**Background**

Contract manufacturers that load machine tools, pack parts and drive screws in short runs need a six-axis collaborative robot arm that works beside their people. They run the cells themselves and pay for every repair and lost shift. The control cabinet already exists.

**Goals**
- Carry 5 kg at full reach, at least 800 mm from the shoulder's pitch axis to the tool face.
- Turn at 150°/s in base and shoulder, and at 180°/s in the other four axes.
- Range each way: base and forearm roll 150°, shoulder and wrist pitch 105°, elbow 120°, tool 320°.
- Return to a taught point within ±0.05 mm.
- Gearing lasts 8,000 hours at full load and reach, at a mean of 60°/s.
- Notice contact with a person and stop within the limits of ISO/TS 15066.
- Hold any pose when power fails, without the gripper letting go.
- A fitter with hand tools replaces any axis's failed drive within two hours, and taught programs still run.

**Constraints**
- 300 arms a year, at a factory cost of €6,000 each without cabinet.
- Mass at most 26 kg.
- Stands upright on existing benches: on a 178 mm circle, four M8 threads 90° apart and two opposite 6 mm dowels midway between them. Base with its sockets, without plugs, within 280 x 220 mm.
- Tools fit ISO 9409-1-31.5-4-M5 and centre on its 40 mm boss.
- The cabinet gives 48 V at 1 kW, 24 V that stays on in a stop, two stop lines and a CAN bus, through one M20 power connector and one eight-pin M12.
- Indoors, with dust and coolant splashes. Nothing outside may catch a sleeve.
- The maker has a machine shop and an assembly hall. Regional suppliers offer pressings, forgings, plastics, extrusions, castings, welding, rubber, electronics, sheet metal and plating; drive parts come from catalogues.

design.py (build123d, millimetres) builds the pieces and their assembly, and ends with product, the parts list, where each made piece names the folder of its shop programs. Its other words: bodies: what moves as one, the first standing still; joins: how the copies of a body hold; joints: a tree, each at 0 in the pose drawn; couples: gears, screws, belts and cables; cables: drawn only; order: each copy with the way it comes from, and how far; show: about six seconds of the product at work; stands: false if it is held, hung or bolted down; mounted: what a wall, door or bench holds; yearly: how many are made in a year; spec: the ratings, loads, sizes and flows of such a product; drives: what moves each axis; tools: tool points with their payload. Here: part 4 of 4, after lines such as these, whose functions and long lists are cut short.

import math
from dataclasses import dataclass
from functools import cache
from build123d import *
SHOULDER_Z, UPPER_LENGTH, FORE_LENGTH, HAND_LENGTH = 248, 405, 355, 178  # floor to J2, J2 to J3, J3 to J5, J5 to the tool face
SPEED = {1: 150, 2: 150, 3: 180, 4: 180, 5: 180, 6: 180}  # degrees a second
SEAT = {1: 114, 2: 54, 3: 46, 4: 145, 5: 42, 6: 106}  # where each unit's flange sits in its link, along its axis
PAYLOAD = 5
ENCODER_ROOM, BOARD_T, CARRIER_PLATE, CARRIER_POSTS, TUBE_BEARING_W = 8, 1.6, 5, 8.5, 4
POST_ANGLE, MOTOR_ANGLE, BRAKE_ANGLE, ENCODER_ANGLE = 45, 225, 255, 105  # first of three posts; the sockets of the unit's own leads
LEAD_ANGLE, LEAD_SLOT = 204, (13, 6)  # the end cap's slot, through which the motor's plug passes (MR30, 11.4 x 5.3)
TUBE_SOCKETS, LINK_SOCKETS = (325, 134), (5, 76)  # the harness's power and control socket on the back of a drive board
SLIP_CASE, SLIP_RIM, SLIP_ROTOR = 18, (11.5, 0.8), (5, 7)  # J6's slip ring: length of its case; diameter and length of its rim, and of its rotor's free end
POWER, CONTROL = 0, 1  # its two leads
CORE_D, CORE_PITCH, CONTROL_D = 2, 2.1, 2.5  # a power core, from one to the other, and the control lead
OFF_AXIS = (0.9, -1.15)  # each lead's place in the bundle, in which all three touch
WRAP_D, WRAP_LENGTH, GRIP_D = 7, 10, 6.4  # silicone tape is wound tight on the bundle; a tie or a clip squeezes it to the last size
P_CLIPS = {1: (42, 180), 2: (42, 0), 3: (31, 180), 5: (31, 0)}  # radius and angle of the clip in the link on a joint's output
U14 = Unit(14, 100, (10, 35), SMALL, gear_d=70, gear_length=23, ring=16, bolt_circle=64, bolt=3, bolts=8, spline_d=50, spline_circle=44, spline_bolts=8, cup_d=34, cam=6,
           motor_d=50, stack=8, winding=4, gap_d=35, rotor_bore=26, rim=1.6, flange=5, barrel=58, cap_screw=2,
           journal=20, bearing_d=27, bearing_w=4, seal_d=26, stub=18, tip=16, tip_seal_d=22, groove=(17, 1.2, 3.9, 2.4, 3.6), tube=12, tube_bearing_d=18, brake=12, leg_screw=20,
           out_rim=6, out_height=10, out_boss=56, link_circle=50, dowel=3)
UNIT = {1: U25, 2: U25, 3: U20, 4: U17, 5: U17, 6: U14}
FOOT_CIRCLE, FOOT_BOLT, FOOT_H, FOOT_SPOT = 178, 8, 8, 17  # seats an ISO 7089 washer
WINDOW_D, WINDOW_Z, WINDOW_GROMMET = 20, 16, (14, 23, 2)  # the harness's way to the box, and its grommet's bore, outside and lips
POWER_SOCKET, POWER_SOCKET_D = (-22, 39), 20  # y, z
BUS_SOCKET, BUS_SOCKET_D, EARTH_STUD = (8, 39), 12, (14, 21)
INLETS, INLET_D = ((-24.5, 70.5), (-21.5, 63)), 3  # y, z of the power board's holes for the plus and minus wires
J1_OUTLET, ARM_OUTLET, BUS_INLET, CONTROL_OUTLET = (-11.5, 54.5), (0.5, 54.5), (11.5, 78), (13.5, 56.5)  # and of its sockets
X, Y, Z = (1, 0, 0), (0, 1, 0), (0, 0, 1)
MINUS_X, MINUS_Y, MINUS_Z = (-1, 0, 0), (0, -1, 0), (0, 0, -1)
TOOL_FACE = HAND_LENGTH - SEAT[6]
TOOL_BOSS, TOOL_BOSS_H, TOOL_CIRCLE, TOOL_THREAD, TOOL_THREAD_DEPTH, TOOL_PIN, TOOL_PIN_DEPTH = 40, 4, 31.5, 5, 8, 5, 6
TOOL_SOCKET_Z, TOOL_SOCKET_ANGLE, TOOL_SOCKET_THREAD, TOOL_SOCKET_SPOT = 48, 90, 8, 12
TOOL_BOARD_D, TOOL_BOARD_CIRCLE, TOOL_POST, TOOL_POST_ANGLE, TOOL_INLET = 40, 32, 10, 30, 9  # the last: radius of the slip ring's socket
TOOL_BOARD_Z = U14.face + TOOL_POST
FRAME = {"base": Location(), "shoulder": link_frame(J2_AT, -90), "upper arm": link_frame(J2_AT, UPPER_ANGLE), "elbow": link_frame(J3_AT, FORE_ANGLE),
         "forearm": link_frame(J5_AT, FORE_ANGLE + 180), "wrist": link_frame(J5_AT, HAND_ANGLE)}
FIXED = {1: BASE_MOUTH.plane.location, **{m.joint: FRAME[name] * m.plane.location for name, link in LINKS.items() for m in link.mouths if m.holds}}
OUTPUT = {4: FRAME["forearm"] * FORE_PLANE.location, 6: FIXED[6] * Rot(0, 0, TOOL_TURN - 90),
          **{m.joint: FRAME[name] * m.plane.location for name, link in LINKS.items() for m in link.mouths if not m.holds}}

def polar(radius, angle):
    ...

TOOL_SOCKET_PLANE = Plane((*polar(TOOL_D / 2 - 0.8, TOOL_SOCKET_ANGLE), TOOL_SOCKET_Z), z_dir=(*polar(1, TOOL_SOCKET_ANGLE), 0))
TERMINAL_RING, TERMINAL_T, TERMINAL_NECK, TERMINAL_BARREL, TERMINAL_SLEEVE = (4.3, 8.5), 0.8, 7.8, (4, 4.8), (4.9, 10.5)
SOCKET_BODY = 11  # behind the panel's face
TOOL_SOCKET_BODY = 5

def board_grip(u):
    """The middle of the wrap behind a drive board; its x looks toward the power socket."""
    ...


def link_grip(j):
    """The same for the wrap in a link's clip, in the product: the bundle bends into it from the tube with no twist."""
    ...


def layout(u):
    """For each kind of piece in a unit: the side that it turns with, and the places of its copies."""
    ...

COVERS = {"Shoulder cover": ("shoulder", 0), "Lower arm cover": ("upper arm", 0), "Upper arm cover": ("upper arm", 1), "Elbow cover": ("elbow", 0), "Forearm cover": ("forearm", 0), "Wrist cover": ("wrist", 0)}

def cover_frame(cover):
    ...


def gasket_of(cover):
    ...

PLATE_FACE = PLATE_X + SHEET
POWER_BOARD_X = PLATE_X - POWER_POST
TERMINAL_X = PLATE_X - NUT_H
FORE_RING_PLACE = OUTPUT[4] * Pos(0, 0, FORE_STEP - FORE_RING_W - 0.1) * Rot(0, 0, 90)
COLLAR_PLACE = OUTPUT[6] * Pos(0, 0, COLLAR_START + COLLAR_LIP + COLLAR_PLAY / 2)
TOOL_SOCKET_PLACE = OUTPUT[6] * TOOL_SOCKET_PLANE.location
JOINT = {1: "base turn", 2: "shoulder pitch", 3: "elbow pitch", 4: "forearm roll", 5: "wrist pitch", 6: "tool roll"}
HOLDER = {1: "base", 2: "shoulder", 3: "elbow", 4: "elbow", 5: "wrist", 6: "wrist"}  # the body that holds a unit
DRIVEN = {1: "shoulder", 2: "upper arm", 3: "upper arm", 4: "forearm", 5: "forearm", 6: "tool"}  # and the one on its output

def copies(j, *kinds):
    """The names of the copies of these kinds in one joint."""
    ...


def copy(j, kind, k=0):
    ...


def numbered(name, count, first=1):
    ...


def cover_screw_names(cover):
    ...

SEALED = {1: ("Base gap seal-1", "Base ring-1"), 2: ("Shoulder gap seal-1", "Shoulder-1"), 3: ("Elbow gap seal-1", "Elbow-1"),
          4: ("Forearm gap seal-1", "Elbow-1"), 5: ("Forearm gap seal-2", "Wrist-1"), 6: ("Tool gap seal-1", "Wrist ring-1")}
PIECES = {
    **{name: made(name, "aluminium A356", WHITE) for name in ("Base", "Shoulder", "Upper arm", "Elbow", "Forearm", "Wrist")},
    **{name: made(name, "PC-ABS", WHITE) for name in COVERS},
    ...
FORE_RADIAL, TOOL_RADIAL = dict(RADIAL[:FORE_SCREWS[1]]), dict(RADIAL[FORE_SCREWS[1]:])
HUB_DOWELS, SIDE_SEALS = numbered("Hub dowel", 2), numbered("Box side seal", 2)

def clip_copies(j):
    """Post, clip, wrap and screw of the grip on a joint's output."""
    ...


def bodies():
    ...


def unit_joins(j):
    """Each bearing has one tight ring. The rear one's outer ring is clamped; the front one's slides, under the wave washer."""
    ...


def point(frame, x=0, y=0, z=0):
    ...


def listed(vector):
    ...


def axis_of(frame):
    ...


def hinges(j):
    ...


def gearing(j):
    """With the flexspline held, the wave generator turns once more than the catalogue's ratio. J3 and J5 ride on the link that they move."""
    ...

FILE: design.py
# ---------------------------------------------------------------- order of assembly
def put(names, way=None, travel=40):
    names = [names] if isinstance(names, str) else names
    return {"put": names} if way is None else {"put": names, "from": listed(way), "travel": travel}


def group(name, *steps):
    return {"group": name, "steps": list(steps)}


def unit_steps(j):
    """Builds a joint unit on the bench, where its leads are plugged in from the side and its zero is set between its two dowels. It comes apart in the opposite order."""
    front = axis_of(FIXED[j])
    back = -front
    kinds = lambda *names: copies(j, *names)
    bearing = lambda k: [copy(j, "Bearing inner ring", k), copy(j, "Bearing outer ring", k)]
    set_screw = lambda kind, frame: put(kinds(kind), axis_of(frame * layout(UNIT[j])[kind][1][0]))
    lining = put(kinds("Cable bush"), front, 140) if UNIT[j].pilot else put(kinds("Slip ring case", "Slip ring rotor"), back)
    bracket = [put(kinds("Bracket post"), back), put(kinds("Cable bracket"), back)] if UNIT[j].pilot else []
    cap = group(f"cap {j}", put(kinds("End cap")), put(kinds("Cap dowel"), front), put(kinds("Carrier dowel"), back), put(bearing(1), front), put(kinds("Retainer"), front), put(kinds("Retainer screw"), front))
    return group(
        f"unit {j}", put(kinds("Motor housing")), put(kinds("Seat dowel"), back), put(kinds("Stator", "Windings"), back, 50), put(kinds("Wave washer"), back, 50),
        group(f"shaft {j}", put(kinds("Rotor shaft")), put(kinds("Rotor"), back, 70), put(bearing(0), front, 60), cap, put(f"@cap {j}", back, 60), put(kinds("Stop ring"), back)),
        put(f"@shaft {j}", back, 90), put(kinds("Cap screw"), back), put(kinds("Lead grommet"), back),
        put(kinds("Shaft seal"), front, 50), put(kinds("Brim O-ring"), front, 50),
        put(kinds("Flexspline", "Outer race", "Inner race", "Output seal", "Circular spline", "Wave generator"), front, 50), put(kinds("Gear screw"), front, 50), put(kinds("Circlip"), front),
        group(f"output {j}", put(kinds("Output flange")), put(kinds("Tip seal"), back), put(kinds("Flange O-ring"), back), put(kinds("Dowel"), front)),
        put(f"@output {j}", front), put(kinds("Flange screw"), front),
        put(kinds("Brake body", "Brake disc"), back, 60), put(kinds("Brake screw"), back),
        put(kinds("Motor encoder ring"), back), set_screw("Ring screw", FIXED[j]),
        group(f"tube {j}", put(kinds("Centre tube")), put(kinds("Output encoder ring"), front, 130)), put(f"@tube {j}", back, 140), set_screw("Tube screw", OUTPUT[j]),
        group(f"carrier {j}", put(kinds("Carrier")), put(kinds("Tube bearing inner ring", "Tube bearing outer ring"), front), put(kinds("Reader dowel"), back),
              put(kinds("Encoder reader"), front), put(kinds("Reader screw"), back)),
        put(f"@carrier {j}", back), put(kinds("Carrier screw"), back, 50),
        lining, put(kinds("Drive board"), back), *bracket, put(kinds("Board screw"), back))


def seat_unit(j):
    """Builds a unit and bolts it into its link; it comes out again in one piece."""
    front = axis_of(FIXED[j])
    return [unit_steps(j), put(f"@unit {j}", front, 130), put(copies(j, "Mount screw"), front, 60)]


def close(cover):
    way = axis_of(cover_frame(cover))
    return [group(cover, put(f"{cover}-1"), put(f"{gasket_of(cover)}-1", -way)), put(f"@{cover}", way, 70), put(cover_screw_names(cover), way)]


def seal_gap(j):
    return put(SEALED[j][0], axis_of(FIXED[j]), 50)


def grip_harness(j):
    """The leads are drawn through the tube with their plugs on, and then wrapped, tied to the bracket and clipped in the link."""
    front = axis_of(FIXED[j])
    if not UNIT[j].pilot:
        return [put(copies(j, "Board grommet"), -front, 8)]
    steps = [{"put": copies(j, "Cable wrap"), "in_place": "wound"}, {"put": copies(j, "Cable tie"), "in_place": "tied"}]
    if j in P_CLIPS:
        post, clip, wrap, screw = clip_copies(j)
        steps += [put(post, front, 20), put(clip, front, 20), {"put": [wrap], "in_place": "wound"}, put(screw, front, 20)]
    return steps


def screw_and_clip(screws, ring, place):
    """Radial screws, and the ring that springs on over them with its slit ahead."""
    return [*(put(name, axis_of(at)) for name, at in screws.items()), put(ring, point(place) - point(place, x=1), 100)]


def bolt_link(j, name, side=1):
    """Brings a link and a unit's output together; the screws go in through the open cover."""
    front = axis_of(FIXED[j])
    return [put(name, front * side, 70), put(copies(j, "Link screw"), front, 25)]


def order():
    """The screws in metal get medium thread locker; those of the covers have a nylon patch instead, since the locker cracks PC-ABS."""
    roll, tool = axis_of(FIXED[4]), axis_of(FIXED[6])
    plate = group("plate", put("Connector plate-1"), put(numbered("Power board post", 4), X), put("Power socket-1", X), put("Power socket nut-1", MINUS_X, 20), put("Bus socket-1", X),
                  put("Bus socket nut-1", MINUS_X, 20), put("Earth stud-1", X), put("Earth nut-1", MINUS_X, 12),
                  put(["Earth terminal-1", "Earth terminal sleeve-1"], MINUS_X, 12), put("Earth lock nut-1", MINUS_X, 12), put("Power board-1", MINUS_X, 50), put(numbered("Power board screw", 4), MINUS_X))
    return [
        put("Base-1"), *seat_unit(1), put("Base ring-1", Z), put("Window grommet-1", X), put(numbered("Low box post", 2) + numbered("High box post", 2), X),
        plate, put("@plate", X, 70), group("box", put("Rear box-1"), put(SIDE_SEALS, MINUS_X, 50)), put("@box", X, 80), put(numbered("Box screw", 4), X), put("Box top seal-1", Z, 20),
        seal_gap(1), *bolt_link(1, "Shoulder-1"), *seat_unit(2), seal_gap(2), *bolt_link(2, "Upper arm-1"),
        group("elbow", put("Elbow-1"), *seat_unit(3), seal_gap(3), *seat_unit(4), seal_gap(4)), *bolt_link(3, "@elbow", -1), *bolt_link(4, "Forearm hub-1"), put(HUB_DOWELS, roll), put("Forearm-1", roll),
        *screw_and_clip(FORE_RADIAL, "Forearm ring-1", FORE_RING_PLACE),
        group("wrist", put("Wrist-1"), *seat_unit(5), seal_gap(5), *seat_unit(6), put("Wrist ring-1", tool), seal_gap(6)), *bolt_link(5, "@wrist", -1),
        put(numbered("Tool board post", 3), tool), put("Tool board-1", tool), put(numbered("Tool board screw", 3), tool),
        group("flange", put("Tool flange-1"), put("Tool socket-1", axis_of(TOOL_SOCKET_PLACE))), put("@flange", tool, 70), *screw_and_clip(TOOL_RADIAL, "Collar-1", COLLAR_PLACE),
        *(step for j in UNIT for step in grip_harness(j)), *(step for cover in COVERS for step in close(cover)),
    ]


# ---------------------------------------------------------------- cables
THIN_D, BEND = 1, 3.04  # a brake's or encoder's lead; bends, in diameters
POWER_PLUG = (5.2, 15)  # angled XT30, 18 high when mated: its thickness, and the height at which its cores leave sideways
CONTROL_PLUG, MOTOR_PLUG, THIN_PLUG = 9.5, 16.5, 6.3  # mated heights of JST ZE, MR30 and JST SH
TURN = (10, 8.7)  # for each lead: its run from a plug to the first corner

def cable(d, finish, *way):
    """A cable along a chain of (body, point) whose corners are rounded to a little over three diameters."""
    radius = BEND * d
    points = [Vector(p) for _, p in way]
    runs = [(b - a).normalized() for a, b in zip(points, points[1:])]
    through = [(way[0][0], points[0], runs[0])]
    for (body, _), corner, before, after in zip(way[1:], points[1:], runs, runs[1:]):
        half = math.radians(before.get_angle(after)) / 2
        reach = radius * math.tan(half)
        if reach < 1:
            through.append((body, corner, (before + after).normalized()))
            continue
        middle = corner + (after - before).normalized() * radius * (1 / math.cos(half) - 1)
        arc = [(corner - before * reach, before), (middle, (before + after).normalized()), (corner + after * reach, after)]
        through += [(body, p, heading) for p, heading in arc if (p - through[-1][1]).length > 0.5 and (p - points[-1]).length > 0.5]
    through.append((way[-1][0], points[-1], runs[-1]))
    return {"d": d, "finish": finish, "through": [[body, listed(p), listed(heading)] for body, p, heading in through]}


def power_lead(*way):
    """Its red and its black core run side by side, and begin across the first bend. A point in a grip also says which way they lie there; they twist evenly up to it."""
    points = [p for _, p, *_ in way]
    runs = [(b - a).normalized() for a, b in zip(points, points[1:])]
    into, out_of = runs[:1] + runs, runs + runs[-1:]
    mitre = lambda k: across[k].dot(out_of[k]) / (1 + into[k].dot(out_of[k]))
    across, gone, gripped = [runs[0].cross(runs[1]).normalized() * CORE_PITCH / 2], [0], 0
    for k, (_, _, *grip) in enumerate(way[1:], 1):
        across.append(across[k - 1] - (into[k - 1] + out_of[k - 1]) * mitre(k - 1))
        gone.append(gone[-1] + (points[k] - points[k - 1]).length)
        if grip:
            twist = (across[k].get_signed_angle(*grip, into[k]) + 90) % 180 - 90
            for n in range(gripped + 1, k + 1):
                across[n] = across[n].rotate(Axis((0, 0, 0), into[n]), twist * (gone[n] - gone[gripped]) / (gone[k] - gone[gripped]))
            gripped = k
    return [cable(CORE_D, finish, *((way[k][0], p + (across[k] - into[k] * mitre(k)) * side) for k, p in enumerate(points))) for finish, side in (("red plastic", 1), ("black plastic", -1))]


def control_lead(*way):
    return [cable(CONTROL_D, "grey plastic", *(place[:2] for place in way))]


def in_unit(j, radius, angle, z):
    return HOLDER[j], point(FIXED[j], *polar(radius, angle), z)


def in_link(body, *places):
    return [(body, point(FRAME[body], *p)) for p in places]


def from_socket(j, lead, angle, way):
    """Where a lead leaves its plug on a drive board, and its first corner; the power cores leave outward (1) or inward (-1)."""
    r, back = UNIT[j].drive.socket_r[lead], UNIT[j].board_back
    if lead == CONTROL:
        return [in_unit(j, r, angle, back - CONTROL_PLUG - run) for run in (0, TURN[lead])]
    return [in_unit(j, r + way * (POWER_PLUG[0] / 2 + run), angle, back - POWER_PLUG[1]) for run in (0, TURN[lead])]


def link_end(j, lead):
    return from_socket(j, lead, LINK_SOCKETS[lead], 1)


def in_grip(body, grip, lead):
    return [(body, point(grip, x=OFF_AXIS[lead], z=end * WRAP_LENGTH / 2), Plane(grip).y_dir) for end in (-1, 1)]


def in_tube(j, lead, start, beyond):
    """From a corner behind a unit through its tie and centre tube, and through the link's clip if it has one, to a corner so far beyond."""
    u, tie = UNIT[j], FIXED[j] * board_grip(UNIT[j])
    at = lambda z: in_unit(j, OFF_AXIS[lead], TUBE_SOCKETS[POWER], z)[1]
    way = [(HOLDER[j], at(start)), *in_grip(HOLDER[j], tie, lead), (DRIVEN[j], at(u.flange_top))]
    if j not in P_CLIPS:
        return [*way, (DRIVEN[j], at(u.flange_top + beyond), Plane(tie).y_dir)]
    last = point(link_grip(j), x=OFF_AXIS[lead], z=WRAP_LENGTH / 2 + beyond)
    return [*way, (DRIVEN[j], at(level_of(j, last))), *in_grip(DRIVEN[j], link_grip(j), lead), (DRIVEN[j], last)]


def level_of(j, place):
    return Plane(FIXED[j]).to_local_coords(place).Z


def tube_end(j, lead, beyond):
    plug, corner = from_socket(j, lead, TUBE_SOCKETS[lead], -1)
    return [plug, *([corner] if lead == CONTROL else []), *in_tube(j, lead, level_of(j, corner[1]), beyond)]


def unit_leads(j):
    """Each has slack, so that its plug can be drawn. The motor's three cores lie side by side, and are given their thickness."""
    u, drive = UNIT[j], UNIT[j].drive
    r, wide, reader, bend = drive.lead_r, drive.lead_r + 3, u.reader - BOARD_T / 2, 2.8 * drive.lead_d
    lead = lambda d, finish, *way: cable(d, finish, *(in_unit(j, *p) for p in way))
    thin_end = lambda angle: [(r, angle, u.board + THIN_PLUG + run) for run in (6, 0)]
    return [lead(drive.lead_d, "orange silicone", (r, LEAD_ANGLE, u.stack_back - u.winding), (r, LEAD_ANGLE, u.cap_back - bend), *((r, MOTOR_ANGLE, u.board + MOTOR_PLUG + run) for run in (bend, 0))),
            lead(THIN_D, "red silicone", *((radius, BRAKE_ANGLE - 15, u.brake_back + 3) for radius in (drive.brake_d / 2, wide)), (wide, BRAKE_ANGLE + 15, u.brake_back + 2), *thin_end(BRAKE_ANGLE)),
            lead(THIN_D, "grey plastic", *((radius, ENCODER_ANGLE + 35, reader) for radius in (drive.plate_d / 2, wide)), (wide, ENCODER_ANGLE + 20, u.brake_back - 3), *thin_end(ENCODER_ANGLE))]


BOARD_TOP_X, SOCKET_BACK = POWER_BOARD_X - BOARD_T, PLATE_FACE - SOCKET_BODY


def box_wire(d, finish, start_x, start, end_x, end):
    """From the back of a socket round to the power board."""
    turn = min(start_x, end_x) - 3.05 * d
    return cable(d, finish, *in_link("base", (start_x, *start), (turn, *start), (turn, *end), (end_x, *end)))


def earth_wire():
    """From the power socket into the terminal's barrel."""
    (y, z), stud_z, barrel_x, turn = (POWER_SOCKET[0], POWER_SOCKET[1] - 4), EARTH_STUD[1], TERMINAL_X - TERMINAL_BARREL[0] / 2, SOCKET_BACK - 9.5
    return cable(2, "green plastic", *in_link("base", (SOCKET_BACK, y, z), (turn, y, z), (turn, y, stud_z), (barrel_x, y, stud_z), (barrel_x, EARTH_STUD[0] - TERMINAL_NECK, stud_z)))


def out_of_box(y):
    """Down in front of the sockets, and through the base's grommet at this y."""
    return in_link("base", (103, y, 32), (103, y, WINDOW_Z), (70, y, WINDOW_Z))


def box_leads():
    (y, z), plug_x = POWER_SOCKET, BOARD_TOP_X - CONTROL_PLUG
    outlet = lambda y, z: in_link("base", *((BOARD_TOP_X - POWER_PLUG[1], y, z - POWER_PLUG[0] / 2 - run) for run in (0, 5)))
    return [
        box_wire(3, "red silicone", SOCKET_BACK, (y - 5, z + 3), BOARD_TOP_X, INLETS[0]), box_wire(3, "black silicone", SOCKET_BACK, (y + 4, z + 3), BOARD_TOP_X, INLETS[1]), earth_wire(),
        box_wire(3, "grey plastic", SOCKET_BACK, BUS_SOCKET, plug_x, BUS_INLET),
        *power_lead(*outlet(*J1_OUTLET), *out_of_box(-4.4), *in_link("base", (35, -50, 20)), *link_end(1, POWER)[::-1]),
        *power_lead(*outlet(*ARM_OUTLET), *out_of_box(0), *in_link("base", (-10, -22, 12)), *in_tube(1, POWER, 12 - SEAT[1], 12), *in_link("shoulder", (-44, -48, 4)), *link_end(2, POWER)[::-1]),
        *control_lead(*in_link("base", *((plug_x - run, *CONTROL_OUTLET) for run in (0, TURN[CONTROL])), (89, 16, 40), (106, 4.2, WINDOW_Z), (70, 4.2, WINDOW_Z), (52, 0, 23)), *link_end(1, CONTROL)[::-1]),
    ]


def arm_leads():
    u, tool = U14, lambda radius, angle, z: ("tool", point(OUTPUT[6], *polar(radius, angle), z))
    rotor_end, tool_lead = u.tube_back - SLIP_ROTOR[1], TOOL_BOARD_Z + 3.7
    return [
        *control_lead(*tube_end(1, CONTROL, 12), *link_end(2, CONTROL)[::-1]),
        *power_lead(*tube_end(2, POWER, 12), *in_link("upper arm", (UPPER_LENGTH / 2, 120, 8)), *tube_end(3, POWER, 12)[::-1]),
        *control_lead(*tube_end(2, CONTROL, 12), *in_link("upper arm", (UPPER_LENGTH / 2, 125, -8)), *tube_end(3, CONTROL, 12)[::-1]),
        *power_lead(*link_end(3, POWER), *in_link("elbow", (62, -28, 26)), *link_end(4, POWER)[::-1]),
        *control_lead(*link_end(3, CONTROL), *in_link("elbow", (45, -34, -24)), *link_end(4, CONTROL)[::-1]),
        *power_lead(*tube_end(4, POWER, 36), *in_link("forearm", (88, 32, -5)), *tube_end(5, POWER, 12)[::-1]),
        *control_lead(*tube_end(4, CONTROL, 36), *in_link("forearm", (88, 32, 5)), *tube_end(5, CONTROL, 12)[::-1]),
        *power_lead(*link_end(5, POWER), *in_link("wrist", (35, -22, 29)), *link_end(6, POWER)[::-1]),
        *control_lead(*link_end(5, CONTROL), *in_link("wrist", (29, -35, -11)), *link_end(6, CONTROL)[::-1]),
        # The slip ring's two leads: 24 V, its return and CAN
        cable(1.5, "grey plastic", *from_socket(6, CONTROL, TUBE_SOCKETS[CONTROL], -1), *(in_unit(6, 0, 0, z) for z in (u.board_back - CONTROL_PLUG - TURN[CONTROL], rotor_end))),
        cable(1.5, "grey plastic", tool(0, 0, u.tube_back + SLIP_CASE), tool(0, 0, TOOL_BOARD_Z - 1), tool(TOOL_INLET - 2.6, TOOL_SOCKET_ANGLE, TOOL_BOARD_Z - 1)),
        # Plugged in before the flange goes on; the 60 mm of slack for that lie coiled over the board
        cable(2, "grey plastic", tool(13, TOOL_SOCKET_ANGLE, tool_lead), tool(17, TOOL_SOCKET_ANGLE, tool_lead), tool(TOOL_SOCKET_PLANE.origin.Y - TOOL_SOCKET_BODY, TOOL_SOCKET_ANGLE, TOOL_SOCKET_Z + 2.5)),
    ]


def cables():
    return [*box_leads(), *arm_leads(), *(lead for j in UNIT for lead in unit_leads(j))]


def move(seconds, *angles):
    return {"move": dict(zip(JOINT.values(), angles)), "seconds": seconds}


product = {
    "name": "Six-axis collaborative robot arm, 5 kg",
    "yearly": 300,
    "pieces": PIECES,
    "bodies": bodies(),
    "joins": [*(join for j in UNIT for join in unit_joins(j)), ["Base ring-1", "Base-1", "glue"], ["Wrist ring-1", "Wrist-1", "glue"], ["Collar-1", "Tool flange-1", "clamp"],
              ["Forearm ring-1", "Forearm-1", "clamp"], *([post, "Connector plate-1", "press"] for post in numbered("Power board post", 4)),
              *([dowel, "Forearm hub-1", "press"] for dowel in HUB_DOWELS), *([f"{gasket_of(cover)}-1", f"{cover}-1", "glue"] for cover in COVERS),
              *([seal, "Rear box-1", "glue"] for seal in SIDE_SEALS), ["Box top seal-1", "Connector plate-1", "glue"],
              *([seal, seat, "glue"] for seal, seat in SEALED.values()), *([*clip_copies(j)[1:3], "clamp"] for j in P_CLIPS)],
    "joints": [hinge for j in UNIT for hinge in hinges(j)],
    "couples": [gearing(j) for j in UNIT],
    # Rated and peak are the gears' figures
    # Rated is the torque for 10000 hours at 2000 rpm, and no limit: size 25 bears an average of 140 N m, and size 20 of 64.
    # The motors give more than rated, all day and through 75% efficiency: 127, 57, 38 and 19 N m.
    # Working there alone, at a mean of 60 degrees a second (1210 rpm), it lasts 10000 x (85 / 100.5)^3 x 2000 / 1210 = 10000 hours. Size 32 is wider than the shoulder. J3 carries 43 and 56.
    # The brakes hold 145 N m at J2 and 61 at J3 with no help from friction. With the gears driven back at 70% they slip at 207, 87, 58 and 29 N m: under each gear's peak.
    "drives": [{"joint": JOINT[j], "by": copies(j, "Stator", "Rotor"), "rated": u.torque[0], "peak": u.torque[1], "speed": SPEED[j], "brake": True} for j, u in UNIT.items()],
    "tools": [{"on": "Tool flange-1", "at": listed(point(OUTPUT[6], z=TOOL_FACE)), "payload_kg": PAYLOAD}],
    # Rails
    #   48 V, 21 A at most, for the motors: cabinet (two contactors, 25 A breaker) > power socket > 2 x 2.5 mm2, soldered > power board, which splits it:
    #     10 A fuse > J1 (7 A); 15 A fuse > through J1's tube > J2 > J3 > J4 > J5 > J6 (14 A). All these leads are two cores of 1.5 mm2 with XT30 plugs (15 A, 30 A peak).
    #   24 V, 1.1 A, stays on in a stop: cabinet > bus socket > 2 A fuse > control lead > each drive's logic and, by J6's slip ring, the tool board.
    #     That gives 0.6 A to the tool socket (0.75 A fuse), with two switched outputs and one input; so a gripper keeps its hold, and the encoders their count.
    #   RUN_A, 24 V, 1.3 A: one output of the cabinet's safety controller > bus socket > 2 A fuse > control lead > each brake (0.5 A fuse), and the enable pin of each gate driver.
    #   RUN_B, 24 V, 6 mA: its other output > bus socket > 0.25 A fuse > control lead > each drive's second brake switch, and the gate that lets its bridges on.
    #     The control lead is 24 V, RUN_A, RUN_B and a CAN pair in 0.25 mm2, with locking 2 A plugs. The cabinet's 24 V supply floats; its return joins the motors' on the power board.
    #   5 V, 0.5 A and twice 3.3 V: made on each drive board from the 48 V or the 24 V (a diode from each, 0.5 A fuse, which also feeds the gate driver), for its encoder, controller and monitor.
    #     CAN ends in 120 ohms in the cabinet and on the tool board.
    #   Earth: power socket > ring terminal on the connector plate's stud > box posts > base, over faces that are masked from the paint.
    # Harness: finished, tested leads with a keyed plug at each end; the plugs (10.2 x 5.2 and 10.5 x 6) pass one after the other through the narrowest tube (12.4).
    #   Behind each of J1 to J5 the leads are wrapped and tied to a bracket; shoulder, upper arm (two) and forearm have clips. So there is a grip between every plug and every length that twists.
    #   The twist is 1 degree a mm at most: 170 over 0.17 m at J1, 105 over 0.17 at J2, 135 over 0.14 at J3, 170 over 0.27 at J4, 120 over 0.13 at J5; that strains the 0.08 mm strands by 0.1%. J6 twists nothing.
    # Each joint
    #   Motor: three half bridges with shunts on its own drive board, by the orange lead and an MR30 plug (15 A, 30 A peak); peak 20 A at J1 and J2, 15 A at J3, 11 A at J4 and J5, 7 A at J6.
    #   Brake: between RUN_A and two low-side switches in series on that board, with a freewheel diode, by the red lead.
    #   Encoders, by the grey lead: the motor's on the controller's SPI, the output's on the monitor's. Board temperature: a thermistor beside the bridges; the windings' is worked out from the current.
    #   Controller and monitor each check angle, speed and current against the limits and against the other, and each can stop the joint alone.
    # Stop (category 1): on the pendant's button the drives ramp down; 0.5 s later, whatever they do, the safety controller drops RUN_A, RUN_B and the contactors.
    #   If either line drops, the bridges are off and the brakes close, with no software between; nothing that the motors feed back reaches them.
    #   Before each start it raises each line alone, and every drive reports both: a line that is shorted to the 24 V or to the other one bars the start.
    #   The cabinet's brake resistor hangs on the arm's side of the contactors, and holds the rail under 54 V. Should that way break, a comparator in each drive's controller
    #   shuts its bridges at 55 V, and the motors then give 39 V at most. The surge diode is there for spikes only.
    # Release with the 48 V off: one joint at a time, chosen on the pendant, while its three-position enabling switch is held; the safety controller then raises both lines.
    #   A brake opens only if its controller and its monitor have both been told so. The drive shorts its motor's windings first, so that J2, stretched with full load,
    #   sinks at about 4 degrees a second (0.07 m/s at the tool); at 10, either of the two closes the brake.
    "cables": cables(),
    "order": order(),
    "show": [move(1.6, -55, -60, 10, 0, 5, 0), move(0.8, -55, -78, 8, 0, 25, 90), move(0.8, -55, -55, 15, 0, 0, 90), move(2.2, 120, -50, 20, 60, 20, -150),
             move(1, 120, -75, 10, 0, 20, -270), move(1.8, 0, 0, 0, 0, 0, 0)],
    "stands": False,
    "mounted": ["Base-1"],
    "spec": {"grams": 23000,
             "volts": 48, "watts": 1000, "mates": [["Tool flange-1", f"PCD {TOOL_CIRCLE}"], ["Base-1", f"PCD {FOOT_CIRCLE}"]]},
}
